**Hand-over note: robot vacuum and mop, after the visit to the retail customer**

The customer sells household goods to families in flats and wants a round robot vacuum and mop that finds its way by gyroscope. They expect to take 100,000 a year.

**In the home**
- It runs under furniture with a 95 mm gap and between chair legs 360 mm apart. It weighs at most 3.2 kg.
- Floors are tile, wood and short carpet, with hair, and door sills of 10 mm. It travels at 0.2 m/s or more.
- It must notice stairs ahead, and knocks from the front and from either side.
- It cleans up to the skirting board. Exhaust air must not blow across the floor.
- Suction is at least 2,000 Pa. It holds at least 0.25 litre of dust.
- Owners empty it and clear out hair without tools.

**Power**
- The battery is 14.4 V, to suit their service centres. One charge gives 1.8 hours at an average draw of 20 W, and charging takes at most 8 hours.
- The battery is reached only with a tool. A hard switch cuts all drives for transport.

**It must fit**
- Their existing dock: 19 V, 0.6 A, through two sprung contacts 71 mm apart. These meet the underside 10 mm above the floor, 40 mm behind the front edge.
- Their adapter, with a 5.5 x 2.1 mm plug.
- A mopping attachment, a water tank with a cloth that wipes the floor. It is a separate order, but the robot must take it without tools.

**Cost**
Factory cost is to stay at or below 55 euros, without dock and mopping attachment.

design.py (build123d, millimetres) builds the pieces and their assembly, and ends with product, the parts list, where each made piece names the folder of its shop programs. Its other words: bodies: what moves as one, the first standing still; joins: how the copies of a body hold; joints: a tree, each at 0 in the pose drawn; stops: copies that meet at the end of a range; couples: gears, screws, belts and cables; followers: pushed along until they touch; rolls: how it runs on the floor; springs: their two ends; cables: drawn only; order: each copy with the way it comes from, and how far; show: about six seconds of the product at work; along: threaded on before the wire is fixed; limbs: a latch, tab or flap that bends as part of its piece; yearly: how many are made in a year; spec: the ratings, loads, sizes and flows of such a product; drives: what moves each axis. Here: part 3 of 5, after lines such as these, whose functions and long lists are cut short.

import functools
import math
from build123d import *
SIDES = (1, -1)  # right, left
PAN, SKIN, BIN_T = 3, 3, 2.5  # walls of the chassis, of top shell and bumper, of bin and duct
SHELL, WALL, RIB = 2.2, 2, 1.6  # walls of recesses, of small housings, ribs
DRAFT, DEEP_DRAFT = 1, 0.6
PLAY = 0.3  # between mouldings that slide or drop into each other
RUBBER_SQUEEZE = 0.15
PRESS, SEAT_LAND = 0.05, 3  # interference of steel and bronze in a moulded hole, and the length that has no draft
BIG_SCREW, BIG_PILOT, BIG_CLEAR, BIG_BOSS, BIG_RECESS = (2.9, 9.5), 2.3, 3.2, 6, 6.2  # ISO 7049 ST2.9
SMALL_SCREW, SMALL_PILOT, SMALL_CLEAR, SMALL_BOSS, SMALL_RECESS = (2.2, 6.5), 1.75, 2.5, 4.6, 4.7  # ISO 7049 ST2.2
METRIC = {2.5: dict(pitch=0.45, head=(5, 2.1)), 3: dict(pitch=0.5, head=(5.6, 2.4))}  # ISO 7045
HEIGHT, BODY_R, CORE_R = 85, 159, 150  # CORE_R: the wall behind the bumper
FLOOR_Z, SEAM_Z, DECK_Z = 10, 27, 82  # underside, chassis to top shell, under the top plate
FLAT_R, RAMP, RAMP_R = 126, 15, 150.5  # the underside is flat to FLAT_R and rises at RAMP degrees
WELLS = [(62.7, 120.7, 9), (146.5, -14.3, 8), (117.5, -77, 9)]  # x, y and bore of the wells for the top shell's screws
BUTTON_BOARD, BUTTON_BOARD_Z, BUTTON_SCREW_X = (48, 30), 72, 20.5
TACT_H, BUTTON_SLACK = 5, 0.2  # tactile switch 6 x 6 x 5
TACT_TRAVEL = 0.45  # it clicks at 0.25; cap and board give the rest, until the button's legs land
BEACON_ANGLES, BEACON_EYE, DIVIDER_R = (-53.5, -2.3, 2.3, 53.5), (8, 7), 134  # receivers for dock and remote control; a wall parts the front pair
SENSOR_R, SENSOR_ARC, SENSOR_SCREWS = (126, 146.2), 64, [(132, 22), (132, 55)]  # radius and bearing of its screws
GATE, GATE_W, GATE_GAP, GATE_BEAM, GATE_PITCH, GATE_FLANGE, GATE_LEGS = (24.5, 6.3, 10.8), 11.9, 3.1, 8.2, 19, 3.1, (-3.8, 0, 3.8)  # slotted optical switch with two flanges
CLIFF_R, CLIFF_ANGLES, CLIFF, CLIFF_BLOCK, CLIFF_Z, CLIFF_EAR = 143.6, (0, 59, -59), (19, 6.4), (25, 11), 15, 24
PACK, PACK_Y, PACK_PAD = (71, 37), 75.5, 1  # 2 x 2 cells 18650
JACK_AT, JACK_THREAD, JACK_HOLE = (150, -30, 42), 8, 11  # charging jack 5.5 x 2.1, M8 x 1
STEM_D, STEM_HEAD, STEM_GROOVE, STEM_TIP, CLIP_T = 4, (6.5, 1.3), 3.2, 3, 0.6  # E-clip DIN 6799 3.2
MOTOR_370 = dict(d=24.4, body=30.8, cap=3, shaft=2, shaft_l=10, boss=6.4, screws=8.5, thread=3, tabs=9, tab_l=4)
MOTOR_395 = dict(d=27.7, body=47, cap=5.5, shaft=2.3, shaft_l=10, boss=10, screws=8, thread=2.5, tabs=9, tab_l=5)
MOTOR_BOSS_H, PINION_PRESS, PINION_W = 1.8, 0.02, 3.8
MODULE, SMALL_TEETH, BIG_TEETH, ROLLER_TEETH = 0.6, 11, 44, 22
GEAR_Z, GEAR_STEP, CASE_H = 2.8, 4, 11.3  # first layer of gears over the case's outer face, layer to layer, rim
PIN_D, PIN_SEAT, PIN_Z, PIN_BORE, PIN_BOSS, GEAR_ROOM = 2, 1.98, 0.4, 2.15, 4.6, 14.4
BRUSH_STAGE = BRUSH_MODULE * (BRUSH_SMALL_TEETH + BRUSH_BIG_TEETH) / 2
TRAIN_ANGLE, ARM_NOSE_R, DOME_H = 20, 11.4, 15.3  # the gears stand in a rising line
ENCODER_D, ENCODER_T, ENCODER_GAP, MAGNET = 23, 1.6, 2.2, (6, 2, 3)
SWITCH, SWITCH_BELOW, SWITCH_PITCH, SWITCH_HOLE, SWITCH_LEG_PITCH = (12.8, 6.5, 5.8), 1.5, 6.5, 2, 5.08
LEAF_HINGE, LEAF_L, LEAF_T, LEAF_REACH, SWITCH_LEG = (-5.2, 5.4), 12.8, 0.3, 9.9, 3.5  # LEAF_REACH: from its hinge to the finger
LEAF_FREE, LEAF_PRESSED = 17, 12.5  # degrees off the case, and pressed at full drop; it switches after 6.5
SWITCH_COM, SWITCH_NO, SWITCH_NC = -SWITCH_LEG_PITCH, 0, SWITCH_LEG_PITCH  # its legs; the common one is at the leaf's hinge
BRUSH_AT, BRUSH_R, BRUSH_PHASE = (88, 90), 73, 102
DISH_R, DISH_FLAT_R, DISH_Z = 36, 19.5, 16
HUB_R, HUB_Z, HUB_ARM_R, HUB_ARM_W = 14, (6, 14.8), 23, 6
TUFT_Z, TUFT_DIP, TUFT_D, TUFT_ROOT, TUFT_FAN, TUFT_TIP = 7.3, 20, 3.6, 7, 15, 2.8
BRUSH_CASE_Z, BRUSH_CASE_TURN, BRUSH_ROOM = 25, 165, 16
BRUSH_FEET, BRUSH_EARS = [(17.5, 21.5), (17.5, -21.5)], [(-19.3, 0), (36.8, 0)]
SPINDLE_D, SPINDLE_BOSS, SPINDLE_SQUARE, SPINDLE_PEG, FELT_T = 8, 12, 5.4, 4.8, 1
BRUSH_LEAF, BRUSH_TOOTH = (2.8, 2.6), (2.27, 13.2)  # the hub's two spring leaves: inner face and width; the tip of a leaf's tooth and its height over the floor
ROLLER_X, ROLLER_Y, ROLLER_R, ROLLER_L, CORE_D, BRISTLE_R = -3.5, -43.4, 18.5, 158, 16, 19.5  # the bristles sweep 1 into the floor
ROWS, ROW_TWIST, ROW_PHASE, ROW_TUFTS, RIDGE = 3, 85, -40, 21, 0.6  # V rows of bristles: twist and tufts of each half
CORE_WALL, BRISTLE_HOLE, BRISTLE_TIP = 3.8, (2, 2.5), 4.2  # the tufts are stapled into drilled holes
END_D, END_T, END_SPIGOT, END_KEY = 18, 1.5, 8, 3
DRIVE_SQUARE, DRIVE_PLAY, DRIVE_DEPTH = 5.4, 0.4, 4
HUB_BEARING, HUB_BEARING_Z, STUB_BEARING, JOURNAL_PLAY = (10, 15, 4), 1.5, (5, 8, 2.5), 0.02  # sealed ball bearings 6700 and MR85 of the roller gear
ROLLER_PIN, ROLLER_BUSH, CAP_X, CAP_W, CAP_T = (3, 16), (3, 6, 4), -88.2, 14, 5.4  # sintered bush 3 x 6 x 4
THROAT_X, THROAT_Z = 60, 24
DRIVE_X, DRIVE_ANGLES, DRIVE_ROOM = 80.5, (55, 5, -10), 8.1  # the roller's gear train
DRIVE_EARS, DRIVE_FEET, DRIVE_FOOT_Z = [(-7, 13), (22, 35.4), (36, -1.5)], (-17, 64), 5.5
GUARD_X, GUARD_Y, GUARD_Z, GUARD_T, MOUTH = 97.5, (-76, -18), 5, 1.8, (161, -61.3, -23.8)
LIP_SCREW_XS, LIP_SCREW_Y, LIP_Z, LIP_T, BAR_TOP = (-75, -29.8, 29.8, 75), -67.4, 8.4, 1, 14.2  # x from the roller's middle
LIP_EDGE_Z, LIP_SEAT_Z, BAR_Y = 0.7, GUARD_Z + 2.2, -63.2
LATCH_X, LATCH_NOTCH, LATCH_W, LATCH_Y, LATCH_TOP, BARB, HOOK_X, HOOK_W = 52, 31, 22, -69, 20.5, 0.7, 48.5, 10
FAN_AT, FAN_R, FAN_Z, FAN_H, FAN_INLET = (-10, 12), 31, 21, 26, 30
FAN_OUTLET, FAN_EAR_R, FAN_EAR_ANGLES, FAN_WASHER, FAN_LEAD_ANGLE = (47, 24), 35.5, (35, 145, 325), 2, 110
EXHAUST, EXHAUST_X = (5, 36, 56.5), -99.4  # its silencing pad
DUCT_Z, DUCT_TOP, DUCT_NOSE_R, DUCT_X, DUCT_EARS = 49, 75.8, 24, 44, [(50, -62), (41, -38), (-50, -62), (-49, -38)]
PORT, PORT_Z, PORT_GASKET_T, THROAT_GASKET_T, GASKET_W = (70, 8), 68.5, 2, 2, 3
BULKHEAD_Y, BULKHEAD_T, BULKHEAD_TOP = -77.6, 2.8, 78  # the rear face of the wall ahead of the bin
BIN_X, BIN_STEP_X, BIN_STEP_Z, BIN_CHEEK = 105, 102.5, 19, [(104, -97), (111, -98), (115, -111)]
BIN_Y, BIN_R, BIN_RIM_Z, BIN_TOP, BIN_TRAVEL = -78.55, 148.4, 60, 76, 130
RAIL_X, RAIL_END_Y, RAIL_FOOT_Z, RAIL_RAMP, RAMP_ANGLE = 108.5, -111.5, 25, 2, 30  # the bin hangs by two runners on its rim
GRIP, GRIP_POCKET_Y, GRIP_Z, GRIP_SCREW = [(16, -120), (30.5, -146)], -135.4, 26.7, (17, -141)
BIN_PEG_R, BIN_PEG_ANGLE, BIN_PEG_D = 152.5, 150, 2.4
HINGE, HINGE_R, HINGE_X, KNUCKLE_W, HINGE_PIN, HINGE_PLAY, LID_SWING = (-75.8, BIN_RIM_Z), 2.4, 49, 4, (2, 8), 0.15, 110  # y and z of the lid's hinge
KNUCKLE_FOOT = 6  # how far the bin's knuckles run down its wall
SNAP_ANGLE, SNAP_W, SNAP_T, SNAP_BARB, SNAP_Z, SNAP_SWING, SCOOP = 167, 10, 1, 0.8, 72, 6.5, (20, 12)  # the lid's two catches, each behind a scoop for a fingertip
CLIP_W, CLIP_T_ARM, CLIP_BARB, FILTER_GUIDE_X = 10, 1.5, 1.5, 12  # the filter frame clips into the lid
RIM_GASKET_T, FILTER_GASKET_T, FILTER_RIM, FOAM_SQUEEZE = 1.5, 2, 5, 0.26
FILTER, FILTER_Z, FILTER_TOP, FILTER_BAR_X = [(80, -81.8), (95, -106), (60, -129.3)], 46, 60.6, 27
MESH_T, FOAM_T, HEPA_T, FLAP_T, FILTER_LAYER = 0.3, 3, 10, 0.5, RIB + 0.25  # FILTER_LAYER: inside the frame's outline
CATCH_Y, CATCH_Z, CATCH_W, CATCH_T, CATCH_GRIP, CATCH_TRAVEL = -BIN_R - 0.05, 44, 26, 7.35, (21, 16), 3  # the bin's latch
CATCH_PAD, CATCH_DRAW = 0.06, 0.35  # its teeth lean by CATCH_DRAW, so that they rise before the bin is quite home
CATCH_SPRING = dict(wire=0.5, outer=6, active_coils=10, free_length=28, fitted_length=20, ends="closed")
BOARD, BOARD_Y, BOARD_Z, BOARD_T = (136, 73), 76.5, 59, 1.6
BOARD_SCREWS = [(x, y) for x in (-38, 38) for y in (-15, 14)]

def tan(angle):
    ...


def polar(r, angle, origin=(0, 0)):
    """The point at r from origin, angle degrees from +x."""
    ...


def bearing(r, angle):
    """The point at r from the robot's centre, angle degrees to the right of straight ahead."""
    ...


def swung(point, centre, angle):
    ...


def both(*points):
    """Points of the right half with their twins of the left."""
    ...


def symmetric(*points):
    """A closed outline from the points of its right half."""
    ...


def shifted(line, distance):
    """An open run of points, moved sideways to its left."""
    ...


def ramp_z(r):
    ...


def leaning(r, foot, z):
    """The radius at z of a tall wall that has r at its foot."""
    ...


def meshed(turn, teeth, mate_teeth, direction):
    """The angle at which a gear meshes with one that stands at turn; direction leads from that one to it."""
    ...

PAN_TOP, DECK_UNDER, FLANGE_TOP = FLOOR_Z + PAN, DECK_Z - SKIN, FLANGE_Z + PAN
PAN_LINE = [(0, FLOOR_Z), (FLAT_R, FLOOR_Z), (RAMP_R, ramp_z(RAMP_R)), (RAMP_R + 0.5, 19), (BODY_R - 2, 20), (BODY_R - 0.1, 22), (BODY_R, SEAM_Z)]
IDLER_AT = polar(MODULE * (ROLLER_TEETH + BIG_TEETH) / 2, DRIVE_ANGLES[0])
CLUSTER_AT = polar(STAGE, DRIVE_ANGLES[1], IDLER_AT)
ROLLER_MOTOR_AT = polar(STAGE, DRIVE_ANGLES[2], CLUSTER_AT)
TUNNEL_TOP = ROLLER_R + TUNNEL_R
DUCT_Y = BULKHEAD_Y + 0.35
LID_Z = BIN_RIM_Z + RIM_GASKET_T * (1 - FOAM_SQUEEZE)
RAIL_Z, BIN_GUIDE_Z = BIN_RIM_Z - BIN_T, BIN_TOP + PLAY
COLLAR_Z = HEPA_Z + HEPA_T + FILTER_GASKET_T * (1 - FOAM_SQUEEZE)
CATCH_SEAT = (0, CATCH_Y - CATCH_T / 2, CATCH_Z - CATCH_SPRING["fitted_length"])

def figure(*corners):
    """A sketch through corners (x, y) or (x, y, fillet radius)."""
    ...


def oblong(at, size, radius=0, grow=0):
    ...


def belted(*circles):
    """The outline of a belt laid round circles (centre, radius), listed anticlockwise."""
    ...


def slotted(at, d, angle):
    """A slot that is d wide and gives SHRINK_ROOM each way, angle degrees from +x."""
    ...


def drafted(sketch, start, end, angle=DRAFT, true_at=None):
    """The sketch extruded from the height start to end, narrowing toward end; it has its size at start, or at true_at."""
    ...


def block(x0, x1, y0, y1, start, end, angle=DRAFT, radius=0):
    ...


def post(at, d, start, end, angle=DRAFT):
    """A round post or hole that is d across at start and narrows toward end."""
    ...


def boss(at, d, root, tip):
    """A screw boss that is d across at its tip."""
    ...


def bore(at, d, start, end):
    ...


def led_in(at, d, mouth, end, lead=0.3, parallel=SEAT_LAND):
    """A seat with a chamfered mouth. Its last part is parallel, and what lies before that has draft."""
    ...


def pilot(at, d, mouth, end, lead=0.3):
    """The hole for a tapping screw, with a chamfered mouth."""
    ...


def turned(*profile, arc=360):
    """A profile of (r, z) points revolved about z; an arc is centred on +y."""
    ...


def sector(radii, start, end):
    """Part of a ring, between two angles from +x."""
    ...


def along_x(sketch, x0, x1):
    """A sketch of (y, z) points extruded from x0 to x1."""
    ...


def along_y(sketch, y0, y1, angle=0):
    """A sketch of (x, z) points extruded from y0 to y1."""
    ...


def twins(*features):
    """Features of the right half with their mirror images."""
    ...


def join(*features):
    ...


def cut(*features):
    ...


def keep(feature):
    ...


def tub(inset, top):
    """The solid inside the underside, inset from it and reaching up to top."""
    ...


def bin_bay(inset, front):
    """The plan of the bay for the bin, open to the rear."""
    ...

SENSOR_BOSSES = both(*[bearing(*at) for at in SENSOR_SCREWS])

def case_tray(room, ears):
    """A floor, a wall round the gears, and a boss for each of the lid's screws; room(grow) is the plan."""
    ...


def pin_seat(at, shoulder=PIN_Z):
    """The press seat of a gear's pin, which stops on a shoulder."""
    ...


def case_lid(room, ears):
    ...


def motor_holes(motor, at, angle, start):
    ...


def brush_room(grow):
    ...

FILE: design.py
def make_brush_case():
    foot = DISH_Z - BRUSH_CASE_Z
    with BuildPart() as case:
        join(case_tray(brush_room, BRUSH_EARS))
        join(post((0, 0), SPINDLE_BOSS, 0, foot), post((0, 0), SPINDLE_BOSS, WALL, GEAR_Z - 0.1), post((BRUSH_STAGE, 0), PIN_BOSS, WALL, GEAR_Z - 0.2),
             *[drafted(belted(((x, y), BIG_BOSS / 2 + 0.4), ((x, 0.6 * y), BIG_BOSS / 2 + 1)), 0, WALL, 0) for x, y in BRUSH_FEET])
        cut(post((0, 0), SPINDLE_D + 0.22, GEAR_Z, foot, DEEP_DRAFT), pin_seat((BRUSH_STAGE, 0)), *[bore(at, BIG_CLEAR, 0, WALL) for at in BRUSH_FEET])
    return case.part


def make_brush_lid():
    with BuildPart() as lid:
        join(case_lid(brush_room, BRUSH_EARS))
        join(post((BRUSH_STAGE, 0), PIN_BOSS, CASE_H + 1, CASE_H + WALL + 0.8))
        cut(led_in((BRUSH_STAGE, 0), PIN_D + 0.05, CASE_H, CASE_H + 1.5), *motor_holes(MOTOR_370, (0, 0), 90, CASE_H))
    return lid.part


def tuft_place(k):
    """z runs along the bristles, from the mouth of an arm."""
    return Rot(0, 0, 120 * k) * Pos(HUB_ARM_R, 0, TUFT_Z) * Rot(0, 90 + TUFT_DIP, 0)


def make_brush_hub():
    """z = 0 is the floor."""
    low, top = HUB_Z
    seat, half = top - SPINDLE_PEG, HUB_ARM_W / 2
    (face, wide), (tooth, z) = BRUSH_LEAF, BRUSH_TOOTH
    room, slope = wide / 2 + 0.6, face - tooth + 0.15
    leaf = along_y(figure((face + 0.1, low), (face, z - slope), (tooth, z - 0.15), (tooth, z + 0.15), (face, z + slope), (face, top - 0.3), (face + 1, top - 0.3), (face + 1.1, low)), -wide / 2, wide / 2)
    rise = lambda r, lift: (r, TUFT_Z + (HUB_ARM_R - r) * tan(TUFT_DIP) + lift)
    arm = along_y(figure(rise(6, -half), rise(HUB_ARM_R - 1, -half), rise(HUB_ARM_R + 1, half), rise(6, half)), -HUB_R, HUB_R) & block(0, HUB_R * 2, -half, half, top, 0)
    with BuildPart() as hub:
        join(turned((0, low), (5.5, low), (10, low + 1.6), (HUB_R - 0.8, low + 4.4), (HUB_R, top - 2.7), (HUB_R - 0.05, top - 1.3), (0, top - 1.3)))
        join(*[Rot(0, 0, 120 * k) * arm for k in range(3)])
        cut(turned((5, low + 2), (9, low + 3.3), (HUB_R - 2.4, low + 5.6), (HUB_R - 1.7, top), (4.8, top)))
        join(post((0, 0), 9.6, top - 2, top))
        cut(drafted(oblong((0, 0), (SPINDLE_SQUARE + 0.15,) * 2, 0.3), top, seat), block(-face - 0.3, face + 0.3, -room, room, low, seat + 1),
            *twins(block(face - 0.4, face + 2.4, -room, room, top, low + 2.3)),  # room for the leaves to bend
            *[tuft_place(k) * bore((0, 0), TUFT_D, 1, -TUFT_ROOT) for k in range(3)])
        join(*twins(leaf))
    return hub.part


def make_tuft():
    """A bundle of nylon bristles that fans out flat."""
    span, tip_z, count, steps = BRUSH_R - HUB_ARM_R, TUFT_TIP / 2 - 0.2, 28, 6

    def bundle(t):
        thick, wide = (TUFT_D - 0.1 + (size - TUFT_D + 0.1) * t for size in (TUFT_TIP, TUFT_FAN))
        dip = math.degrees(math.atan(3 * (TUFT_Z - tip_z) / span * (1 - t) ** 2))
        place = tuft_place(0).inverse() * Pos(HUB_ARM_R + span * t, 0, tip_z + (TUFT_Z - tip_z) * (1 - t) ** 3) * Rot(0, 90 + dip, 0)
        ring = [polar(1 - (0.1 + 0.2 * t) * (k % 2), 360 * k / count) for k in range(count)]
        return place * Wire.make_polygon([(x * thick / 2, y * wide / 2, 0) for x, y in ring])

    with BuildPart() as tuft:
        join(bore((0, 0), TUFT_D, -TUFT_ROOT, 1), Solid.make_loft([bundle(max(k / steps, 0.01)) for k in range(steps + 1)]))
    return tuft.part


def make_ring(outer, inner, thick):
    """A flat ring cut from sheet."""
    with BuildPart() as ring:
        with BuildSketch():
            Circle(outer / 2)
            Circle(inner / 2, mode=Mode.SUBTRACT)
        extrude(amount=thick)
    return ring.part


def make_felt_washer():
    return make_ring(SPINDLE_D + 6.4, SPINDLE_D, FELT_T)


# ================================================================ main roller; x forward and y up from its axis, z to the right
def drive_room(grow):
    return belted(((0, 0), DRIVE_ROOM + grow), (ROLLER_MOTOR_AT, ARM_NOSE_R + grow), (CLUSTER_AT, GEAR_ROOM + grow), (IDLER_AT, GEAR_ROOM + grow))


def make_drive_case():
    feet = [(DRIVE_FEET[0] - 4, -DRIVE_ROOM + 3), (ROLLER_MOTOR_AT[0] + 2, DRIVE_FEET[1] + 4)]
    seat_top = HUB_BEARING_Z + HUB_BEARING[2]
    with BuildPart() as case:
        join(*[drafted(oblong(((x0 + x1) / 2, DRIVE_FOOT_Z + PAN / 2), (x1 - x0, PAN)), 0, CASE_H, DEEP_DRAFT, CASE_H / 2) for x0, x1 in feet])
        cut(drafted(drive_room(WALL / 2), 0, CASE_H, 0))
        join(case_tray(drive_room, DRIVE_EARS))
        join(post(CLUSTER_AT, PIN_BOSS, WALL, GEAR_Z - 0.2), post(IDLER_AT, PIN_BOSS + 0.3, WALL, GEAR_Z + GEAR_STEP - 0.2), post((0, 0), HUB_BEARING[1] + 4.4, WALL, seat_top))
        cut(post((0, 0), HUB_BEARING[0] + 0.7, WALL, -1), post((0, 0), HUB_BEARING[1] - 1.5, WALL, HUB_BEARING_Z - PLAY), led_in((0, 0), HUB_BEARING[1] - PRESS, seat_top, HUB_BEARING_Z, parallel=2.4))
        cut(pin_seat(IDLER_AT), pin_seat(CLUSTER_AT), *motor_holes(MOTOR_395, ROLLER_MOTOR_AT, 90 + DRIVE_ANGLES[2], 0),
            *[Plane.XZ * bore((x, CASE_H / 2), BIG_CLEAR, -DRIVE_FOOT_Z + 1, -DRIVE_FOOT_Z - PAN - 1) for x in DRIVE_FEET])
    return case.part


def make_drive_lid():
    with BuildPart() as lid:
        join(case_lid(drive_room, DRIVE_EARS))
        join(*[post(at, PIN_BOSS, CASE_H + 1, CASE_H + WALL + 0.8) for at in (IDLER_AT, CLUSTER_AT)], post((0, 0), STUB_BEARING[1] + 4, CASE_H + 1, CASE_H + STUB_BEARING[2] + 1))
        cut(bore((0, 0), STUB_BEARING[1] - 1.2, CASE_H, DOME_H), led_in((0, 0), STUB_BEARING[1] - PRESS, CASE_H, CASE_H + STUB_BEARING[2]),
            *[led_in(at, PIN_D + 0.05, CASE_H, CASE_H + 1.5) for at in (IDLER_AT, CLUSTER_AT)])
    return lid.part


def twisted(sketch):
    """The sketch, swept from the roller's middle to both ends along a V."""
    half = Solid.make_loft([Pos(0, 0, k / 6 * ROLLER_L / 2) * Rot(0, 0, -k / 6 * ROW_TWIST) * sketch.outer_wire() for k in range(7)])
    return [half, half.mirror(Plane.XY)]


def core_bores():
    mouth = CORE_D - 2 * CORE_WALL
    return [post((0, 0), mouth, side * ROLLER_L / 2, side, DEEP_DRAFT) + block(-END_KEY / 2, END_KEY / 2, -CORE_D / 2 + 1.1, CORE_D / 2 - 1.1, side * ROLLER_L / 2, side * (ROLLER_L / 2 - 4)) for side in SIDES]


def tuft_seats():
    """The places of one row's tufts; x points out along a tuft."""
    stations = [side * (k + 0.5) / (ROW_TUFTS + 1) for k in range(ROW_TUFTS) for side in SIDES]
    return [Pos(0, 0, t * ROLLER_L / 2) * Rot(0, 0, -ROW_TWIST * abs(t)) for t in stations]


def tuft_holes():
    return [Rot(0, 0, ROW_PHASE + 360 * k / ROWS) * seat for k in range(ROWS) for seat in tuft_seats()]


@functools.cache
def roller_moulding():
    r = CORE_D / 2
    with BuildSketch() as section:  # a low ridge between each two rows of bristles
        with BuildLine():
            for row in (ROW_PHASE + 360 * k / ROWS for k in range(ROWS)):
                ThreePointArc(*[polar(r, row + a) for a in (-16, 0, 16)])
                ThreePointArc(polar(r, row + 16), polar(r + RIDGE, row + 180 / ROWS), polar(r, row + 360 / ROWS - 16))
        make_face()
    with BuildPart() as core:
        join(*twisted(section.face()))
        cut(*core_bores())
    return core.part


def make_roller_core():
    r, bottom = BRISTLE_HOLE[0] / 2, CORE_D / 2 - BRISTLE_HOLE[1]
    drilled = Plane.YZ * turned((0, bottom - r / tan(59)), (r, bottom), (r, CORE_D), (0, CORE_D))
    with BuildPart() as core:
        add(roller_moulding())
        cut(*[seat * drilled for seat in tuft_holes()])
    return core.part


@functools.cache
def make_bristle_row():
    """A V of tufts, each with its root in a hole of the core; they spread until their tips touch."""
    r, root = CORE_D / 2, BRISTLE_HOLE[0] / 2 + 0.04
    tuft = Plane.YZ * turned((0, r - BRISTLE_HOLE[1]), (root, r - BRISTLE_HOLE[1]), (root, r + 0.2), (BRISTLE_TIP / 2, BRISTLE_R - 2.5), (BRISTLE_TIP / 3, BRISTLE_R), (0, BRISTLE_R))
    with BuildPart() as row:
        join(*[seat * tuft for seat in tuft_seats()])
    return row.part


def make_lower_bristle_row():
    """The row that points down, with its tips pressed back by the floor"""
    with BuildPart() as row:
        add(make_bristle_row())
        cut(Rot(0, 0, -ROW_PHASE) * block(-BRISTLE_R, BRISTLE_R, -2 * BRISTLE_R, -ROLLER_R - 0.2, -ROLLER_L, ROLLER_L, 0))
    return row.part

def roller_end():
    """A flange with a keyed spigot; z = 0 is the core's end."""
    spigot = CORE_D - 2 * CORE_WALL - 0.1
    return [bore((0, 0), END_D, 0, END_T), post((0, 0), spigot, 0, -END_SPIGOT, DEEP_DRAFT), block(-END_KEY / 2 + 0.1, END_KEY / 2 - 0.1, -CORE_D / 2 + 1.2, CORE_D / 2 - 1.2, 0, -3.6)]


def make_drive_end():
    neck = DRIVE_X - PLAY - ROLLER_X - ROLLER_L / 2 - 0.6
    with BuildPart() as end:
        join(*roller_end(), post((0, 0), 8, END_T, neck), drafted(oblong((0, 0), (DRIVE_SQUARE,) * 2, 0.5), neck, neck + 0.9 + DRIVE_DEPTH, 2))
        cut(post((0, 0), CORE_D - 2 * CORE_WALL - 3.6, -END_SPIGOT, -0.5), post((0, 0), 2.4, -1, neck + DRIVE_DEPTH - 1))
    return end.part


IDLE_NECK = ROLLER_X - ROLLER_L / 2 - CAP_X - PLAY


def make_idle_end():
    with BuildPart() as end:
        join(*roller_end(), post((0, 0), 7, END_T, IDLE_NECK))
        cut(post((0, 0), CORE_D - 2 * CORE_WALL - 3.6, -END_SPIGOT, CAP_T - 1.4 + IDLE_NECK + PLAY - ROLLER_PIN[1] + 2.2), bore((0, 0), ROLLER_PIN[0] - PRESS, -END_SPIGOT, IDLE_NECK))
    return end.part


def make_roller_cap():
    """Holds the bush; the guard keeps it in its pocket. z = 0 is its outer face."""
    foot = GUARD_Z + GUARD_T + 0.1 - ROLLER_R
    with BuildPart() as cap:
        join(drafted(oblong((0, (foot + CAP_W / 2 - 0.1) / 2), (CAP_W, CAP_W / 2 - 0.1 - foot), 2), 0, CAP_T))
        cut(drafted(oblong((0, (foot + CAP_W / 2 - 0.1) / 2), (CAP_W, CAP_W / 2 - 0.1 - foot), 2, -1.3), CAP_T, 1.4))
        join(post((0, 0), ROLLER_BUSH[1] + 2.8, 1, CAP_T))
        cut(led_in((0, 0), ROLLER_BUSH[1] - PRESS, CAP_T, CAP_T - ROLLER_BUSH[2]), bore((0, 0), ROLLER_PIN[0] + 0.6, 0, CAP_T))
    return cap.part


# ================================================================ roller guard, in the product's coordinates
LIP_SCREWS = [(ROLLER_X + x, LIP_SCREW_Y) for x in LIP_SCREW_XS]
LATCH_XS = [ROLLER_X + side * LATCH_X for side in SIDES]


def guard_body(inset, top):
    side = shifted([(GUARD_Y[0], FLOOR_Z), (GUARD_Y[0] + 5, GUARD_Z), (GUARD_Y[1] - 2, GUARD_Z), (GUARD_Y[1], FLOOR_Z)], inset)
    end = shifted([(-GUARD_X, FLOOR_Z), (2.5 - GUARD_X, GUARD_Z), (GUARD_X - 2.5, GUARD_Z), (GUARD_X, FLOOR_Z)], inset)
    closed = lambda line: figure(*line, (line[-1][0], top + 1), (line[0][0], top + 1))
    return along_x(closed(side), -BIN_X, BIN_X) & along_y(closed(end), -100, 0) & block(-BIN_X, BIN_X, -100, 0, 0, top, 0)


def latch_profile():
    """A spring bent over into a U, with a barb and a tab for the finger."""
    t, outer, catch = 1.3, BULKHEAD_Y + BULKHEAD_T + 0.1, PAN_TOP + 0.1
    return figure((LATCH_Y + 0.2, GUARD_Z + 0.5), (LATCH_Y, LATCH_TOP, 2), (outer + 0.3, LATCH_TOP, 2), (outer + 0.15, catch + 2.6), (outer - BARB - 0.2, catch + 0.5), (outer - BARB - 0.2, catch),
                  (outer + 0.1, catch), (outer + 0.2, GUARD_Z + 1), (outer + 0.1 + t, GUARD_Z + 1), (outer + 0.4 + t, LATCH_TOP - t, 0.8), (LATCH_Y - t - 0.1, LATCH_TOP - t, 0.8), (LATCH_Y - t + 0.1, GUARD_Z + 0.5))


@functools.cache
def make_guard():
    front, catch = GUARD_Y[1], PAN_TOP + 0.1
    hook = figure((front - 1.6, GUARD_Z + 2), (front - 1.5, catch + 1.4), (front + 1.7, catch + 1.4), (front + 1.7, catch), (front - 0.05, catch), (front - 0.05, FLOOR_Z - 0.2), (front - 1.2, GUARD_Z + 2.2))
    with BuildPart() as guard:
        join(guard_body(0, FLOOR_Z))
        cut(guard_body(GUARD_T, FLOOR_Z + 1))
        join(block(ROLLER_X - MOUTH[0] / 2, ROLLER_X + MOUTH[0] / 2, LATCH_Y + 0.4, MOUTH[1] + 1, GUARD_Z + 1, LIP_Z, 0), *[bore(at, SMALL_RECESS + 2, GUARD_Z + 0.5, LIP_Z) for at in LIP_SCREWS])
        cut(block(ROLLER_X - MOUTH[0] / 2, ROLLER_X + MOUTH[0] / 2, MOUTH[1], MOUTH[2], 0, FLOOR_Z + 1, 0),
            *[block(x - LATCH_NOTCH / 2, x + LATCH_NOTCH / 2, -100, LATCH_Y - 1, 0, FLOOR_Z + 1, 0) for x in LATCH_XS],
            *[bore(at, SMALL_RECESS, GUARD_Z, LIP_SEAT_Z) for at in LIP_SCREWS], *[bore(at, SMALL_CLEAR, GUARD_Z, FLOOR_Z) for at in LIP_SCREWS])
        join(*[along_x(latch_profile(), -BIN_X, BIN_X) & drafted(oblong((x, LATCH_Y), (LATCH_W - 7, 30)), GUARD_Z, LATCH_TOP + 1) for x in LATCH_XS],
             *[block(x - LATCH_W / 2, x + LATCH_W / 2, GUARD_Y[0] - 0.2, GUARD_Y[0] + 2.3, GUARD_Z + 0.8, GUARD_Z + 2.8, DRAFT, 0.6) for x in LATCH_XS],  # finger tabs
             *[along_x(hook, -BIN_X, BIN_X) & drafted(oblong((side * HOOK_X, front), (HOOK_W, 30)), GUARD_Z, LATCH_TOP) for side in SIDES])
    return guard.part


def lip_ears(start, end):
    return [bore(at, SMALL_BOSS + 0.4, start, end) for at in LIP_SCREWS]


def make_lip():
    """The rubber blade that lifts the dirt off the floor."""
    edge, back, top = MOUTH[1] + 0.05, LATCH_Y + 0.6, LIP_Z + LIP_T
    blade = figure((back, LIP_Z), (edge, LIP_Z), (edge + 0.2, GUARD_Z), (edge + 2.4, LIP_EDGE_Z - 0.3), (edge + 3.2, LIP_EDGE_Z), (edge + 1.2, GUARD_Z + 0.3), (edge + 0.9, LIP_Z), (edge, top), (back, top))
    with BuildPart() as lip:
        join(along_x(blade, ROLLER_X - MOUTH[0] / 2 + PLAY, ROLLER_X + MOUTH[0] / 2 - PLAY), *lip_ears(LIP_Z, top))
        cut(*[bore(at, SMALL_CLEAR, LIP_Z, top) for at in LIP_SCREWS])
    return lip.part


def make_lip_bar():
    low, x0, x1, front = LIP_Z + LIP_T * (1 - RUBBER_SQUEEZE), ROLLER_X - MOUTH[0] / 2 + 1, ROLLER_X + MOUTH[0] / 2 - 1, BAR_Y
    with BuildPart() as bar:
        join(block(x0, x1, LATCH_Y + 0.6, front, low, low + RIB), block(x0, x1, front - 1.4, front, low, BAR_TOP), *[post(at, SMALL_BOSS + 0.4, low, BAR_TOP) for at in LIP_SCREWS])
        cut(*[bore(at, SMALL_PILOT, low, BAR_TOP) for at in LIP_SCREWS])
    return bar.part


# ================================================================ fan and duct
def make_fan_housing():
    """The volute of a bought blower, with its motor's stator; z = 0 is its underside."""
    def volute(inset):
        with BuildSketch() as plan:
            Circle(FAN_R - inset)
            with Locations((-FAN_OUTLET[0] / 2 - inset, FAN_OUTLET[1] / 2 - FAN_R + 3)):
                Rectangle(FAN_OUTLET[0] + 2 * inset, FAN_OUTLET[1] - 2 * inset)
        return plan.face()

    ears = [polar(FAN_EAR_R, angle) for angle in FAN_EAR_ANGLES]
    with BuildPart() as housing:
        join(drafted(volute(0), 0, FAN_H, 0), *[drafted(belted((at, 3.6), ((0.7 * at[0], 0.7 * at[1]), 5)), 0, WALL, 0) for at in ears])
        cut(drafted(volute(RIB), WALL, FAN_H - RIB, 0), bore((0, 0), FAN_INLET, FAN_H / 2, FAN_H), *[bore(at, BIG_CLEAR, 0, WALL) for at in ears])
        join(bore((0, 0), 22, WALL, 11))
        cut(bore((0, 0), 3.06, WALL, 11))
    return housing.part


def make_fan_impeller():
    r, low, top = FAN_R - 6, 13, FAN_H - RIB - 1
    with BuildPart() as impeller:
        join(turned((0, WALL + 0.5), (1.5, WALL + 0.5), (1.5, 11.5), (11.5, 11.5), (11.5, 4), (13, 4), (13, low - 1.2), (r, low - 1.2), (r, low), (4, low), (0, low + 4)))
        with PolarLocations(0, 9):
            add(drafted(figure(polar(11, 0), polar(18, 22), polar(r, 48), polar(r, 45), polar(18, 18), polar(11, -5)), low, top, 0))
    return impeller.part


def make_fan_washer():
    return make_ring(BIG_CLEAR + 6.2, BIG_CLEAR, FAN_WASHER)


def make_fan_gasket():
    return make_ring(FAN_INLET + 14, FAN_INLET + 2, DUCT_Z - FAN_Z - FAN_H + 1)


def make_exhaust_foam():
    with BuildPart() as foam:
        join(drafted(oblong((0, 0), (EXHAUST[2], EXHAUST[1])), 0, EXHAUST[0], 0))
    return foam.part


def duct_plan(inset):
    corner = DUCT_Y + 4
    return belted(((DUCT_X - 4, corner), 4 - inset), (FAN_AT, DUCT_NOSE_R - inset), ((4 - DUCT_X, corner), 4 - inset))


def port(grow=0):
    with BuildSketch() as oval:
        SlotOverall(PORT[0] + 2 * grow, PORT[1] + 2 * grow)
    return oval.face()


def port_opening(y0, y1):
    return along_y(port().moved(Location((0, PORT_Z))), y0, y1)


def make_duct():
    with BuildPart() as duct:
        join(drafted(duct_plan(0), DUCT_Z, DUCT_TOP, DEEP_DRAFT), *[drafted(belted(((x, y), BIG_BOSS / 2 + 0.6), ((0.6 * x, y), BIG_BOSS / 2 + 2)), DUCT_Z, DUCT_Z + WALL, 0) for x, y in DUCT_EARS])
        cut(drafted(duct_plan(BIN_T), DUCT_TOP, DUCT_Z + BIN_T, DEEP_DRAFT), bore(FAN_AT, FAN_INLET + 2, DUCT_Z, DUCT_TOP), port_opening(BULKHEAD_Y, BULKHEAD_Y + 5),
            *[bore(at, BIG_CLEAR, DUCT_Z, DUCT_Z + WALL) for at in DUCT_EARS])
    return duct.part


def make_duct_cover():
    with BuildPart() as cover:
        join(drafted(duct_plan(PLAY), DUCT_TOP, DUCT_TOP + BIN_T, 0), drafted(duct_plan(BIN_T + 0.15), DUCT_TOP, DUCT_TOP - 1.5, 0))
        cut(drafted(duct_plan(BIN_T + 1.3), DUCT_TOP, DUCT_TOP - 1.5, 0))
    return cover.part


def make_port_gasket():
    with BuildPart() as gasket:
        with BuildSketch():
            add(port(GASKET_W))
            add(port(), mode=Mode.SUBTRACT)
        extrude(amount=PORT_GASKET_T)
    return gasket.part


THROAT = (2 * THROAT_X, TUNNEL_TOP - THROAT_Z)


def make_throat_gasket():
    with BuildPart() as gasket:
        with BuildSketch():
            add(oblong((0, 0), THROAT, 2, GASKET_W))
            add(oblong((0, 0), THROAT, 2), mode=Mode.SUBTRACT)
        extrude(amount=THROAT_GASKET_T)
    return gasket.part


# ================================================================ dust bin, in the product's coordinates
def grip_plan(grow, rear=-BODY_R):
    (x0, y0), (x1, y1) = GRIP
    x = x0 + (x1 - x0) * (rear - y0) / (y1 - y0)
    corner = shifted([(x, rear), (x0, y0), (0, y0)], -grow)
    return figure(*symmetric(corner[0], (*corner[1], 3 + grow)))


def bin_tub(inset):
    top = BIN_RIM_Z + bool(inset)
    wall_r = lambda z: BIN_R - (BIN_RIM_Z - z) * tan(DEEP_DRAFT)
    section = shifted([(0, FLOOR_Z), (FLAT_R, FLOOR_Z), (wall_r(16), ramp_z(wall_r(16))), (wall_r(top), top)], inset)
    room = lambda x, bottom, true_at: drafted(oblong((0, BIN_Y - 60), (2 * x, 120), 3, -inset), top, bottom, DEEP_DRAFT, true_at)
    with BuildPart() as body:
        join(room(BIN_X, BIN_STEP_Z + inset, BIN_RIM_Z), room(BIN_STEP_X + 0.1, 0, BIN_RIM_Z))
        keep(turned(*section[:-1], (section[-1][0], top), (0, top)))
        cut(drafted(grip_plan(PLAY + inset), 0, GRIP_Z + inset, DRAFT, GRIP_Z))
    return body.part


def bin_inlet():
    return along_y(oblong((0, (THROAT_Z + TUNNEL_TOP) / 2), THROAT, 2), BIN_Y + 1, BIN_Y - 4)


def bin_runner():
    """The flange that slides on the right rail; its nose is ramped underneath and at the side."""
    nose, rise = BIN_Y - 2, BIN_T - 1.2
    plan = figure((BIN_X - 1, nose), (RAIL_X - 2, nose), (RAIL_X, nose - 4), (RAIL_X, RAIL_END_Y + 1, 1), (BIN_X - 3, RAIL_END_Y + 1), (BIN_X - 3, RAIL_END_Y + 5), (BIN_X - 1, RAIL_END_Y + 8))
    side = figure((nose, BIN_RIM_Z), (-BIN_R, BIN_RIM_Z), (-BIN_R, RAIL_Z), (nose - rise / tan(RAMP_ANGLE), RAIL_Z), (nose, RAIL_Z + rise))
    return drafted(plan, RAIL_Z, BIN_RIM_Z, 0) & along_x(side, 0, BODY_R)


def hinge_bore(d, start, end):
    return Plane.YZ * bore(HINGE, d, start, end)


def bin_knuckle():
    """The bin's half of the right hinge, with a nose that the open lid leans on."""
    (y, z), face = HINGE, HINGE[0] - BIN_Y - 0.04
    stop = swung((y - face, z + 4), HINGE, -LID_SWING)
    with BuildSketch() as knuckle:
        with Locations(HINGE):
            Circle(HINGE_R)
        add(figure((BIN_Y - 1, z), (BIN_Y - 1, z - KNUCKLE_FOOT), (stop[0], z - 0.6), stop, (y + 1, z + HINGE_R - 0.5), (y, z)))
    return along_x(knuckle.face(), HINGE_X + PLAY / 2, HINGE_X + PLAY / 2 + KNUCKLE_W)


def snap_place(side):
    """y points out through one of the lid's catches."""
    return Rot(0, 0, -side * SNAP_ANGLE)


SNAP_R = BIN_R + PLAY


def lid_catch():
    """A leaf on the bin's rim, whose barb lies on the floor of a scoop in the lid."""
    tip, back, top = leaning(BIN_R, LID_Z, SNAP_Z) - SNAP_BARB, SNAP_R + SNAP_T, BIN_TOP - PLAY
    leaf = figure((BIN_R - 1, RAIL_Z), (back + 0.3, RAIL_Z), (back + 0.3, BIN_RIM_Z), (back, top), (back - 1, top), (tip, SNAP_Z + 0.6), (tip, SNAP_Z + 0.02), (SNAP_R, SNAP_Z + 0.02), (SNAP_R, BIN_RIM_Z), (BIN_R - 1, BIN_RIM_Z))
    return along_x(leaf, -SNAP_W, SNAP_W) & (drafted(oblong((0, BIN_R), (SNAP_W, 10)), BIN_RIM_Z, BIN_TOP) + drafted(oblong((0, BIN_R), (SNAP_W, 10)), BIN_RIM_Z, RAIL_Z))


BIN_PEGS = both(bearing(BIN_PEG_R, BIN_PEG_ANGLE))


@functools.cache
def make_bin_body():
    with BuildPart() as body:
        join(*twins(block(THROAT_X + 9, THROAT_X + 11, BIN_Y - 1, BIN_Y - 7, FLOOR_Z, FILTER_Z, DEEP_DRAFT),  # rests for the filter frame
                    block(FILTER[2][0] - 10, FILTER[2][0] - 8, FILTER[2][1] + 3, -BIN_R, FLOOR_Z, FILTER_Z, DEEP_DRAFT)))
        keep(bin_tub(BIN_T / 2))
        join(bin_tub(0) - bin_tub(BIN_T), *[drafted(belted((at, 2.8), ((at[0] * 0.972, at[1] * 0.972), 1)), BIN_RIM_Z - BIN_T, BIN_RIM_Z, 0) for at in BIN_PEGS])
        join(*twins(bin_runner(), bin_knuckle()), *[snap_place(side) * lid_catch() for side in SIDES])
        cut(bin_inlet(), *twins(hinge_bore(HINGE_PIN[0] + HINGE_PLAY, HINGE_X, HINGE_X + 2 * KNUCKLE_W)))
        cut(*[bore(at, BIG_CLEAR, GRIP_Z - 1, GRIP_Z + 3) for at in both(GRIP_SCREW)], *[drafted(slotted(at, BIN_PEG_D + 0.2, 0), BIN_RIM_Z - 3, BIN_RIM_Z, 0) for at in BIN_PEGS])
    return body.part


def filter_corners(inset):
    right = shifted([(0, FILTER[2][1]), *FILTER[::-1], (0, FILTER[0][1])], inset)
    return symmetric(*[(*corner, 6 - inset) for corner in right[1:-1]])


def filter_plan(inset):
    return figure(*filter_corners(inset))


def rim_corners(inset):
    """The plan of the bin's rim, with its round back."""
    x, r = BIN_X - inset, BIN_R - inset
    y = -math.sqrt(r**2 - x**2)
    return symmetric((0, r**2 / y, r - 0.05), (x, y), (x, BIN_Y - inset, 3 - inset))


def flat_gasket(outer, inner, thick):
    with BuildPart() as gasket:
        with BuildSketch():
            add(figure(*outer))
            add(figure(*inner), mode=Mode.SUBTRACT)
        extrude(amount=thick)
    return gasket.part


RIM_GASKET, FILTER_GASKET = (rim_corners(0.1), rim_corners(BIN_T)), (filter_corners(FILTER_LAYER), filter_corners(FILTER_RIM))


def make_rim_gasket():
    return flat_gasket(*RIM_GASKET, RIM_GASKET_T)


def make_filter_gasket():
    return flat_gasket(*FILTER_GASKET, FILTER_GASKET_T)


def lid_body(inset):
    with BuildPart() as body:
        join(drafted(oblong((0, BIN_Y - 60), (2 * BIN_X, 120), 3, -inset), LID_Z, BIN_TOP - inset, DEEP_DRAFT))
        keep(post((0, 0), 2 * (BIN_R - inset), LID_Z, BIN_TOP, DEEP_DRAFT))
        cut(*[snap_place(side) * drafted(oblong((0, BIN_R), (SCOOP[0], 2 * SCOOP[1]), 4, inset), BIN_TOP + 1, SNAP_Z - inset, 3 * DRAFT) for side in SIDES])
    return body.part


PORT_END = FILTER[0][1] - FILTER_RIM


def clip_place():
    """On the filter frame's right flank; y points out of it."""
    (x0, y0), (x1, y1) = FILTER[:2]
    return Pos((x0 + x1) / 2, (y0 + y1) / 2) * Rot(0, 0, math.degrees(math.atan2(y1 - y0, x1 - x0)))


def filter_clip():
    """A leaf that hangs from the lid and hooks under the filter frame."""
    root, back, seat, foot = BIN_TOP - 1, PLAY + CLIP_T_ARM, FILTER_Z - 0.05, FILTER_Z - 3.5
    leaf = figure((-CLIP_BARB + 0.1, root), (-CLIP_BARB + 0.25, LID_Z), (PLAY - 0.15, LID_Z), (PLAY, seat), (-CLIP_BARB + 0.3, seat), (-CLIP_BARB + 0.3, seat - 0.5), (back - 1, foot), (back - 0.1, foot), (back + 0.3, root))
    return clip_place() * (along_x(leaf, -CLIP_W, CLIP_W) & drafted(oblong((0, 0), (CLIP_W, 10)), root, foot))


@functools.cache
def make_bin_lid():
    """It swings up with the filter clipped into it. Its collar presses on the filter's gasket, so that all air to the port has passed the filter."""
    root, collar, (y, z), rear = BIN_TOP - 1, CLIP_BARB + 1.1, HINGE, FILTER[2][1] - PLAY
    guide = figure((rear + 0.1, root), (rear, FILTER_TOP - 2), (rear - 1.5, FILTER_TOP - 5), (rear - 4, FILTER_TOP - 5), (rear - 4.4, root))
    with BuildSketch() as knuckle:
        with Locations(HINGE):
            Circle(HINGE_R)
        add(figure((y + HINGE_R - 0.1, z), (y + HINGE_R - 0.1, LID_Z), (BIN_Y - 1, z + 8), (BIN_Y - 1, LID_Z), (y - HINGE_R + 0.1, LID_Z), (y - HINGE_R + 0.1, z)))
    with BuildPart() as lid:
        join(lid_body(0))
        cut(lid_body(BIN_T))
        join(drafted(filter_plan(collar), root, COLLAR_Z, DEEP_DRAFT, COLLAR_Z),
             block(-PORT[0] / 2 - WALL, PORT[0] / 2 + WALL, BIN_Y - 1, FILTER[0][1] - collar - 1, root, PORT_Z - PORT[1] / 2 - 1.2))  # carries the port through to the collar
        cut(drafted(filter_plan(collar + WALL), COLLAR_Z, BIN_TOP - BIN_T, DEEP_DRAFT), port_opening(BIN_Y + 1, PORT_END))
        join(*twins(filter_clip(), along_x(guide, 0, BIN_X) & drafted(oblong((FILTER_GUIDE_X, rear), (1.8, 20)), root, FILTER_Z, DEEP_DRAFT),
                    along_x(knuckle.face(), HINGE_X - PLAY / 2 - KNUCKLE_W, HINGE_X - PLAY / 2) - hinge_bore(PIN_SEAT, 0, HINGE_X),
                    block(FILTER_BAR_X * 2 - 0.8, FILTER_BAR_X * 2 + 0.8, FILTER[0][1] - 18, FILTER[2][1] + collar + 1, root, COLLAR_Z)))  # ribs that hold the filter against the suction
    return lid.part


def make_filter_frame():
    with BuildPart() as frame:
        join(drafted(filter_plan(0), FILTER_TOP, FILTER_Z, DEEP_DRAFT))
        cut(drafted(filter_plan(RIB), FILTER_TOP, FILTER_Z + RIB, DEEP_DRAFT))
        with BuildSketch(Plane.XY.offset(FILTER_Z)):
            add(filter_plan(4.5))
            with Locations(*both((FILTER_BAR_X, -100))):
                Rectangle(4, 100, mode=Mode.SUBTRACT)
            with Locations((0, FILTER[0][1])):
                Rectangle(2 * BIN_X, 16, mode=Mode.SUBTRACT)
        extrude(amount=RIB, mode=Mode.SUBTRACT)
    return frame.part


def filter_layer(thick):
    with BuildPart() as layer:
        join(drafted(filter_plan(FILTER_LAYER), 0, thick, 0))
    return layer.part


def make_mesh():
    return filter_layer(MESH_T)


def make_filter_foam():
    return filter_layer(FOAM_T)


def make_hepa_filter():
    """Pleated paper, cast into a soft rim."""
    pitch = 5
    zigzag = [(FILTER[0][1] + 2 - k * pitch / 2, 1 + (HEPA_T - 2.6) * (k % 2)) for k in range(22)]
    with BuildPart() as hepa:
        join(along_x(figure(*zigzag, *[(y, z + 1.4) for y, z in zigzag[::-1]]), -BIN_X, BIN_X))
        keep(drafted(filter_plan(RIB + 1), 0, HEPA_T, 0))
        join(drafted(filter_plan(FILTER_LAYER), 0, HEPA_T, 0) - drafted(filter_plan(FILTER_RIM), 0, HEPA_T, 0))
    return hepa.part


FLAP = (THROAT[0] + 6, THROAT[1] + 9)


def make_flap():
    """Hangs inside the inlet and keeps the dust in when the fan stops."""
    with BuildPart() as flap:
        join(drafted(oblong((0, 0), FLAP, 2), 0, FLAP_T, 0))
    return flap.part


CATCH_WINDOW_Z = (CATCH_Z + 8 - CATCH_TRAVEL, CATCH_Z + 8 + CATCH_GRIP[1])


def catch_window():
    return along_y(oblong((0, sum(CATCH_WINDOW_Z) / 2), (CATCH_GRIP[0] + 2 * PLAY, CATCH_WINDOW_Z[1] - CATCH_WINDOW_Z[0]), 1), CATCH_Y - CATCH_T + 0.5, -BODY_R - 5)


def grip_pocket(grow=0):
    return drafted(grip_plan(grow - RIB - 0.2, GRIP_POCKET_Y - grow), FLOOR_Z - 1, GRIP_Z - 4 + grow)


@functools.cache
def make_bin_cover():
    """The bin's black back, which carries on the body's rim, and its tongue with the finger grip."""
    outer, inner = PAN_LINE[2:], shifted(PAN_LINE, SHELL)[2:]
    top = lambda r: (leaning(r, SEAM_Z, BIN_TOP), BIN_TOP)
    band = turned((BIN_R + 0.1, outer[0][1]), *outer, top(BODY_R), (top(BODY_R)[0] - RIB, BIN_TOP), (inner[-1][0] - 0.5, inner[-2][1]), *inner[-3:0:-1], (BIN_R + 0.1, inner[1][1]), arc=110)
    floor = [(-GRIP[0][1] - 5, FLOOR_Z), PAN_LINE[1], (BIN_R + 1, ramp_z(BIN_R + 1))]
    rib = lambda x0, x1, y, high: block(x0, x1, y, -BODY_R, 20, high, DEEP_DRAFT)
    with BuildPart() as cover:
        join(*twins(rib(CATCH_W / 2 + 0.05, CATCH_W / 2 + 2.3, CATCH_Y - 0.5, BIN_TOP - 2)),  # guides and spring seat for the latch
             post(CATCH_SEAT[:2], CATCH_SPRING["outer"] + 0.6, 20, CATCH_SEAT[2]), post(CATCH_SEAT[:2], CATCH_SPRING["outer"] - 1.4, CATCH_SEAT[2], CATCH_SEAT[2] + 3.5),
             *[Rot(0, 0, 180 + side * (180 - BIN_PEG_ANGLE)) * block(-1.7, 1.7, BIN_PEG_R - 2, BODY_R, 20, BIN_RIM_Z - BIN_T, DEEP_DRAFT) for side in SIDES],
             *[bore(at, BIN_PEG_D, BIN_RIM_Z - BIN_T, BIN_RIM_Z + 1) for at in BIN_PEGS])
        keep(turned((0, 20.5), (BODY_R - 3, 20.5), (BODY_R - 1.3, 23), (BODY_R - 1.3, BIN_TOP), (0, BIN_TOP)))
        join(Rot(0, 0, 180) * band & drafted(bin_bay(0.5, BULKHEAD_Y), BIN_TOP + 1, FLOOR_Z, -DEEP_DRAFT, SEAM_Z))
        join(turned(*floor, *shifted(floor, SHELL)[::-1]) & drafted(grip_plan(0), FLOOR_Z - 1, SEAM_Z, DRAFT, GRIP_Z),
             (grip_pocket(RIB) + [boss(at, BIG_BOSS, FLOOR_Z, GRIP_Z) for at in both(GRIP_SCREW)]) & tub(PAN / 2, HEIGHT))
        cut(grip_pocket(), catch_window(), *[pilot(at, BIG_PILOT, GRIP_Z, GRIP_Z - 10) for at in both(GRIP_SCREW)], bore(CATCH_SEAT[:2], 2, CATCH_SEAT[2] + 4, CATCH_SEAT[2] - 2))
    return cover.part


def make_bin_latch():
    """A thumb pocket that slides down, with three teeth that catch behind the top shell's rim; y up, z to the rear."""
    low, body_top, tip = 0, BIN_TOP - CATCH_Z - 1, BIN_TOP + CATCH_TRAVEL - 0.4 - CATCH_Z
    grip_y = CATCH_WINDOW_Z[1] - CATCH_GRIP[1] / 2 - CATCH_Z - 0.03
    tooth = figure((body_top - 1, 1), (body_top + 0.5, 1.2), (tip, CATCH_T - 2), (tip, CATCH_T - 0.53 - CATCH_DRAW), (body_top + 1.5, CATCH_T - 0.53), (body_top - 1, CATCH_T - 0.53))
    with BuildPart() as latch:
        join(block(-CATCH_W / 2, CATCH_W / 2, low, body_top, 0, CATCH_T, DRAFT, 1))
        cut(block(RIB - CATCH_W / 2, CATCH_W / 2 - RIB, low + RIB, body_top - RIB, CATCH_T, 1.8))
        join(drafted(oblong((0, grip_y), CATCH_GRIP, 1.2), 1, CATCH_T + 2.2, DRAFT, CATCH_T),
             *[along_x(tooth, x - 1.1, x + 1.1) & block(x - 1.1, x + 1.1, 0, 50, 0, 10) for x in (-6, 0, 6)],
             block(-4, 4, body_top - 2.5, body_top - 0.5, 0, -CATCH_PAD, 0),  # the bin's lid bears here under the push of the gaskets
             block(-2.1, 2.1, -4, 1, CATCH_T / 2 - 1.1, CATCH_T / 2 + 1.1, 0))  # carries the spring
        cut(drafted(oblong((0, grip_y), CATCH_GRIP, 2.2, -RIB), CATCH_T + 2.2, 1.8))
    return latch.part


# ================================================================ circuit boards, bare
def bare_board(outline, holes, thick=BOARD_T):
    with BuildPart() as board:
        add(drafted(outline, 0, thick, 0))
        cut(*[bore(at, d, 0, thick) for at, d in holes]) if holes else None
    return board.part


def make_main_board():
    return bare_board(oblong((0, 0), BOARD, 3), [(at, 2.7) for at in BOARD_SCREWS])


def make_button_board():
    return bare_board(oblong((0, 0), BUTTON_BOARD, 2), [(at, 2.7) for at in both((BUTTON_SCREW_X, 0))])


SENSOR_HOLES = [*[(at, 2.7) for at in SENSOR_BOSSES], *[(at, WELLS[0][2] + 2 * WALL) for at in both(WELLS[0][:2])]]


def make_sensor_board():
    """An arc with notches for the brush motors and for the wall between the front receivers."""
    with BuildSketch() as arc:
        add(sector(SENSOR_R, 90 - SENSOR_ARC, 90 + SENSOR_ARC))
        with Locations(*both(BRUSH_AT)):
            Circle(MOTOR_370["d"] / 2 + 1.3, mode=Mode.SUBTRACT)
        add(oblong((0, DIVIDER_R + 9.5), (2.8, 20), 1), mode=Mode.SUBTRACT)
    return bare_board(arc.face(), SENSOR_HOLES)


CLIFF_BOARD, CLIFF_BOARD_T = (CLIFF_EAR, CLIFF[1]), 1


def make_cliff_board():
    return bare_board(oblong((0, 0), CLIFF_BOARD, 1), [], CLIFF_BOARD_T)


ENCODER_HOLES = [((0, 0), MOTOR_370["boss"] + 0.6), *[(at, 2.2) for at in both((MOTOR_370["tabs"], 0))]]


def make_encoder_board():
    with BuildSketch() as disc:
        Circle(ENCODER_D / 2 + 0.5)
    return bare_board(disc.face(), ENCODER_HOLES, ENCODER_T)


# ================================================================ bought parts
def make_motor(m):
    """A can motor: its face lies on z = 0, its shaft points to +z, its screws and terminals lie along x."""
    with BuildPart() as motor:
        join(bore((0, 0), m["d"], 0, m["cap"] - m["body"]))
        fillet(motor.faces().sort_by(Axis.Z)[-1].edges(), 0.9)
        join(bore((0, 0), m["d"] - 1, m["cap"] - m["body"], -m["body"]), bore((0, 0), m["boss"], 0, MOTOR_BOSS_H), bore((0, 0), m["boss"], -m["body"], -m["body"] - 2),
             *twins(block(m["tabs"] - 0.2, m["tabs"] + 0.2, -0.9, 0.9, -m["body"], -m["body"] - m["tab_l"], 0)))
        cut(bore((0, 0), m["shaft"] + 0.04, MOTOR_BOSS_H, -m["body"] - 2), *twins(bore((m["screws"], 0), m["thread"], 0, -3.6)))
    return motor.part


def make_motor_shaft(m, tail=0):
    with BuildPart() as shaft:
        join(bore((0, 0), m["shaft"], m["shaft_l"], -m["body"] - 1.5 - tail))
        chamfer(shaft.edges().filter_by(GeomType.CIRCLE), 0.2)
    return shaft.part


def make_pack():
    """Four cells 18650 and their protection board in shrink film, lying along z."""
    with BuildPart() as pack:
        with BuildSketch():
            with GridLocations(PACK[1] / 2 - 0.2, PACK[1] / 2 - 0.2, 2, 2):
                Circle(PACK[1] / 4 + 0.1)
            Rectangle(PACK[1] - 2.4, PACK[1] / 2)
            Rectangle(PACK[1] / 2, PACK[1] - 0.01)
        extrude(amount=PACK[0] / 2, both=True)
    return pack.part


def make_pack_pad():
    with BuildPart() as pad:
        join(drafted(oblong((0, 0), (PACK[0] - 11, PACK[1] / 2), 2), 0, 1.5 * PACK_PAD, 0))
    return pad.part


def make_switch_case():
    """It lies on z = 0, the origin between its holes, the leaf toward +y."""
    top, mid = SWITCH[1] - SWITCH_BELOW, SWITCH[2] / 2
    with BuildPart() as case:
        join(block(-SWITCH[0] / 2, SWITCH[0] / 2, -SWITCH_BELOW, top, 0, SWITCH[2], 0))
        chamfer(case.edges().filter_by(Axis.Z), 0.4)
        join(*[block(x - 0.25, x + 0.25, -SWITCH_BELOW - SWITCH_LEG, -SWITCH_BELOW, mid - 0.6, mid + 0.6, 0) for x in (SWITCH_COM, SWITCH_NO, SWITCH_NC)])
        cut(*twins(bore((SWITCH_PITCH / 2, 0), SWITCH_HOLE, 0, SWITCH[2])))
        join(*[block(LEAF_HINGE[0] - 0.8, LEAF_HINGE[0] + 0.8, top, LEAF_HINGE[1] + 0.4, z, z + 0.9, 0) for z in (0, SWITCH[2] - 0.9)])
        cut(bore(LEAF_HINGE, 0.56, 0.3, SWITCH[2] - 0.3))
    return case.part


def make_switch_leaf():
    """The springy lever of the microswitch, standing free."""
    with BuildPart() as leaf:
        join(Pos(*LEAF_HINGE) * Rot(0, 0, LEAF_FREE) * block(0, LEAF_L, -LEAF_T / 2, LEAF_T / 2, 1, SWITCH[2] - 1, 0), bore(LEAF_HINGE, 0.5, 0.35, SWITCH[2] - 0.35))
    return leaf.part


def make_light_gate():
    """A slotted optical switch: it stands on z = 0, and its beam runs along x."""
    with BuildPart() as gate:
        join(drafted(oblong((0, 0), GATE[:2], 3), 0, GATE_FLANGE, 0), drafted(oblong((0, 0), (GATE_W, GATE[1])), 0, GATE[2], 0),
             *[block(x - 0.25, x + 0.25, -0.25, 0.25, 0, -SWITCH_LEG, 0) for x in GATE_LEGS])
        cut(drafted(oblong((0, 0), (GATE_GAP, GATE[0])), GATE_FLANGE, GATE[2], 0), *twins(bore((GATE_PITCH / 2, 0), 3.3, 0, GATE_FLANGE)))
    return gate.part


def make_bearing_rings(bore_d, outer, wide):
    """The outer and the inner ring of a sealed ball bearing, with balls and seals drawn as part of the outer one"""
    split = bore_d + (outer - bore_d) / 4
    with BuildPart() as outer_ring:
        add(make_ring(outer, split + 0.04, wide))
        cut(*[bore((0, 0), outer - (outer - bore_d) / 4, z, z + 0.2) for z in (0, wide - 0.2)])
    return outer_ring.part, make_ring(split, bore_d, wide)

def make_tact_body():
    with BuildPart() as body:
        join(block(-3, 3, -3, 3, 0, 3.5, 0), *[block(-4.5, 4.5, y - 0.35, y + 0.35, 0, 0.3, 0) for y in (-2.25, 2.25)])
        cut(bore((0, 0), 3.7, 3.5, 2.7 - TACT_TRAVEL))
    return body.part


def make_tact_button():
    with BuildPart() as button:
        join(bore((0, 0), 3.5, 2.7, TACT_H))
        chamfer(button.faces().sort_by(Axis.Z)[-1].edges(), 0.15)
    return button.part


ROCKER_TILT, ROCKER_TABS, ROCKER_DEPTH = 10, (0, 7), 20
JACK_TAGS, JACK_DEPTH = (2, -2), 15


def make_rocker_housing():
    """Its rim lies on the panel at z = 0; its tabs point to -z."""
    with BuildPart() as housing:
        join(drafted(oblong((0, 0), (21, 15), 1), 0, 2, 0))
        chamfer(housing.faces().sort_by(Axis.Z)[-1].edges(), 0.5)
        join(block(-9.45, 9.45, -6.35, 6.35, 0, -12.5, 0), *twins(along_y(figure((9.4, -SHELL), (10.15, -SHELL - 0.1), (9.4, -8)), -2.9, 2.9)),
             *[block(x - 0.4, x + 0.4, -2.4, 2.4, -12.5, -ROCKER_DEPTH, 0) for x in ROCKER_TABS])
        cut(block(-8.45, 8.45, -5.65, 5.65, -4.6, 3, 0), Plane.XZ * bore((0, 1), 1.3, -6.1, 6.1))
    return housing.part


def make_rocker():
    r = 8.3
    with BuildPart() as rocker:
        with BuildSketch(Plane.XZ):
            Circle(r)
            add(figure((0, 1.3), (r, 1.3 + r * tan(ROCKER_TILT)), (r, -2), (-r, -2), (-r, 1.3 + r * tan(ROCKER_TILT))), mode=Mode.INTERSECT)
        extrude(amount=5.5, both=True)
        join(Plane.XZ * bore((0, 0), 1.2, -6.05, 6.05))
    return rocker.part


def make_jack():
    with BuildPart() as jack:
        join(turned((1, -6), (2.9, -6), (2.9, 2), (4.7, 2), (5, 1.7), (5, 0), (JACK_THREAD / 2, 0), (JACK_THREAD / 2, -8), (3.25, -8), (3.25, -11), (0, -11), (0, 0), (1, 0)),
             *[block(x - 0.2, x + 0.2, -1, 1, -11, -JACK_DEPTH, 0) for x in JACK_TAGS])
    return jack.part


def make_jack_nut():
    with BuildPart() as nut:
        with BuildSketch():
            RegularPolygon(5.5, 6, major_radius=False)
            Circle(JACK_THREAD / 2, mode=Mode.SUBTRACT)
        extrude(amount=2)
    return nut.part


def pan_head(d, high):
    with BuildPart() as head:
        join(bore((0, 0), d, 0, high))
        fillet(head.faces().sort_by(Axis.Z)[-1].edges(), 0.5 * high)
        cut(*[Rot(0, 0, a) * along_y(figure((-0.3 * d, high), (0.3 * d, high), (0.1 * d, 0.3 * high), (-0.1 * d, 0.3 * high)), -0.07 * d, 0.07 * d) for a in (0, 90)])
    return head.part


def make_tapping_screw(d, length):
    with BuildPart() as screw:
        join(pan_head(1.9 * d, 0.83 * d), turned((0, 0), (d / 2, 0), (d / 2, 0.8 * d - length), (0.1 * d, -length), (0, -length)))
    return screw.part


def make_machine_screw(d, length):
    r = d / 2
    with BuildPart() as screw:
        join(pan_head(*METRIC[d]["head"]), turned((0, 0), (r, 0), (r, 0.3 - length), (r - 0.3, -length), (0, -length)))
    return screw.part


def make_dowel(d, length):
    with BuildPart() as pin:
        join(bore((0, 0), d, 0, length))
        chamfer(pin.edges().filter_by(GeomType.CIRCLE), d / 10)
    return pin.part


def make_bush(inner, outer, length):
    with BuildPart() as bush:
        add(make_ring(outer, inner + 0.02, length))
        chamfer(bush.edges().filter_by(GeomType.CIRCLE), 0.2)
    return bush.part


def make_e_clip():
    with BuildPart() as clip:
        add(make_ring(7, STEM_GROOVE, CLIP_T))
        cut(drafted(figure((0, -1.35), (1.2, -1.35), (4, -2), (4, 2), (1.2, 1.35), (0, 1.35)), 0, CLIP_T, 0))
    return clip.part


# ================================================================ where the pieces sit
FLIP = Rot(180, 0, 0)
MOTOR_TAIL = -MOTOR_370["body"] - ENCODER_GAP
WHEEL_TURNS = [0]  # axle gear, second and first cluster, pinion
for _ in range(3):
    WHEEL_TURNS.append(meshed(WHEEL_TURNS[-1], BIG_TEETH, SMALL_TEETH, TRAIN_ANGLE))
IDLER_TURN = meshed(0, ROLLER_TEETH, BIG_TEETH, DRIVE_ANGLES[0])
CLUSTER_TURN = meshed(IDLER_TURN, BIG_TEETH, SMALL_TEETH, DRIVE_ANGLES[1])
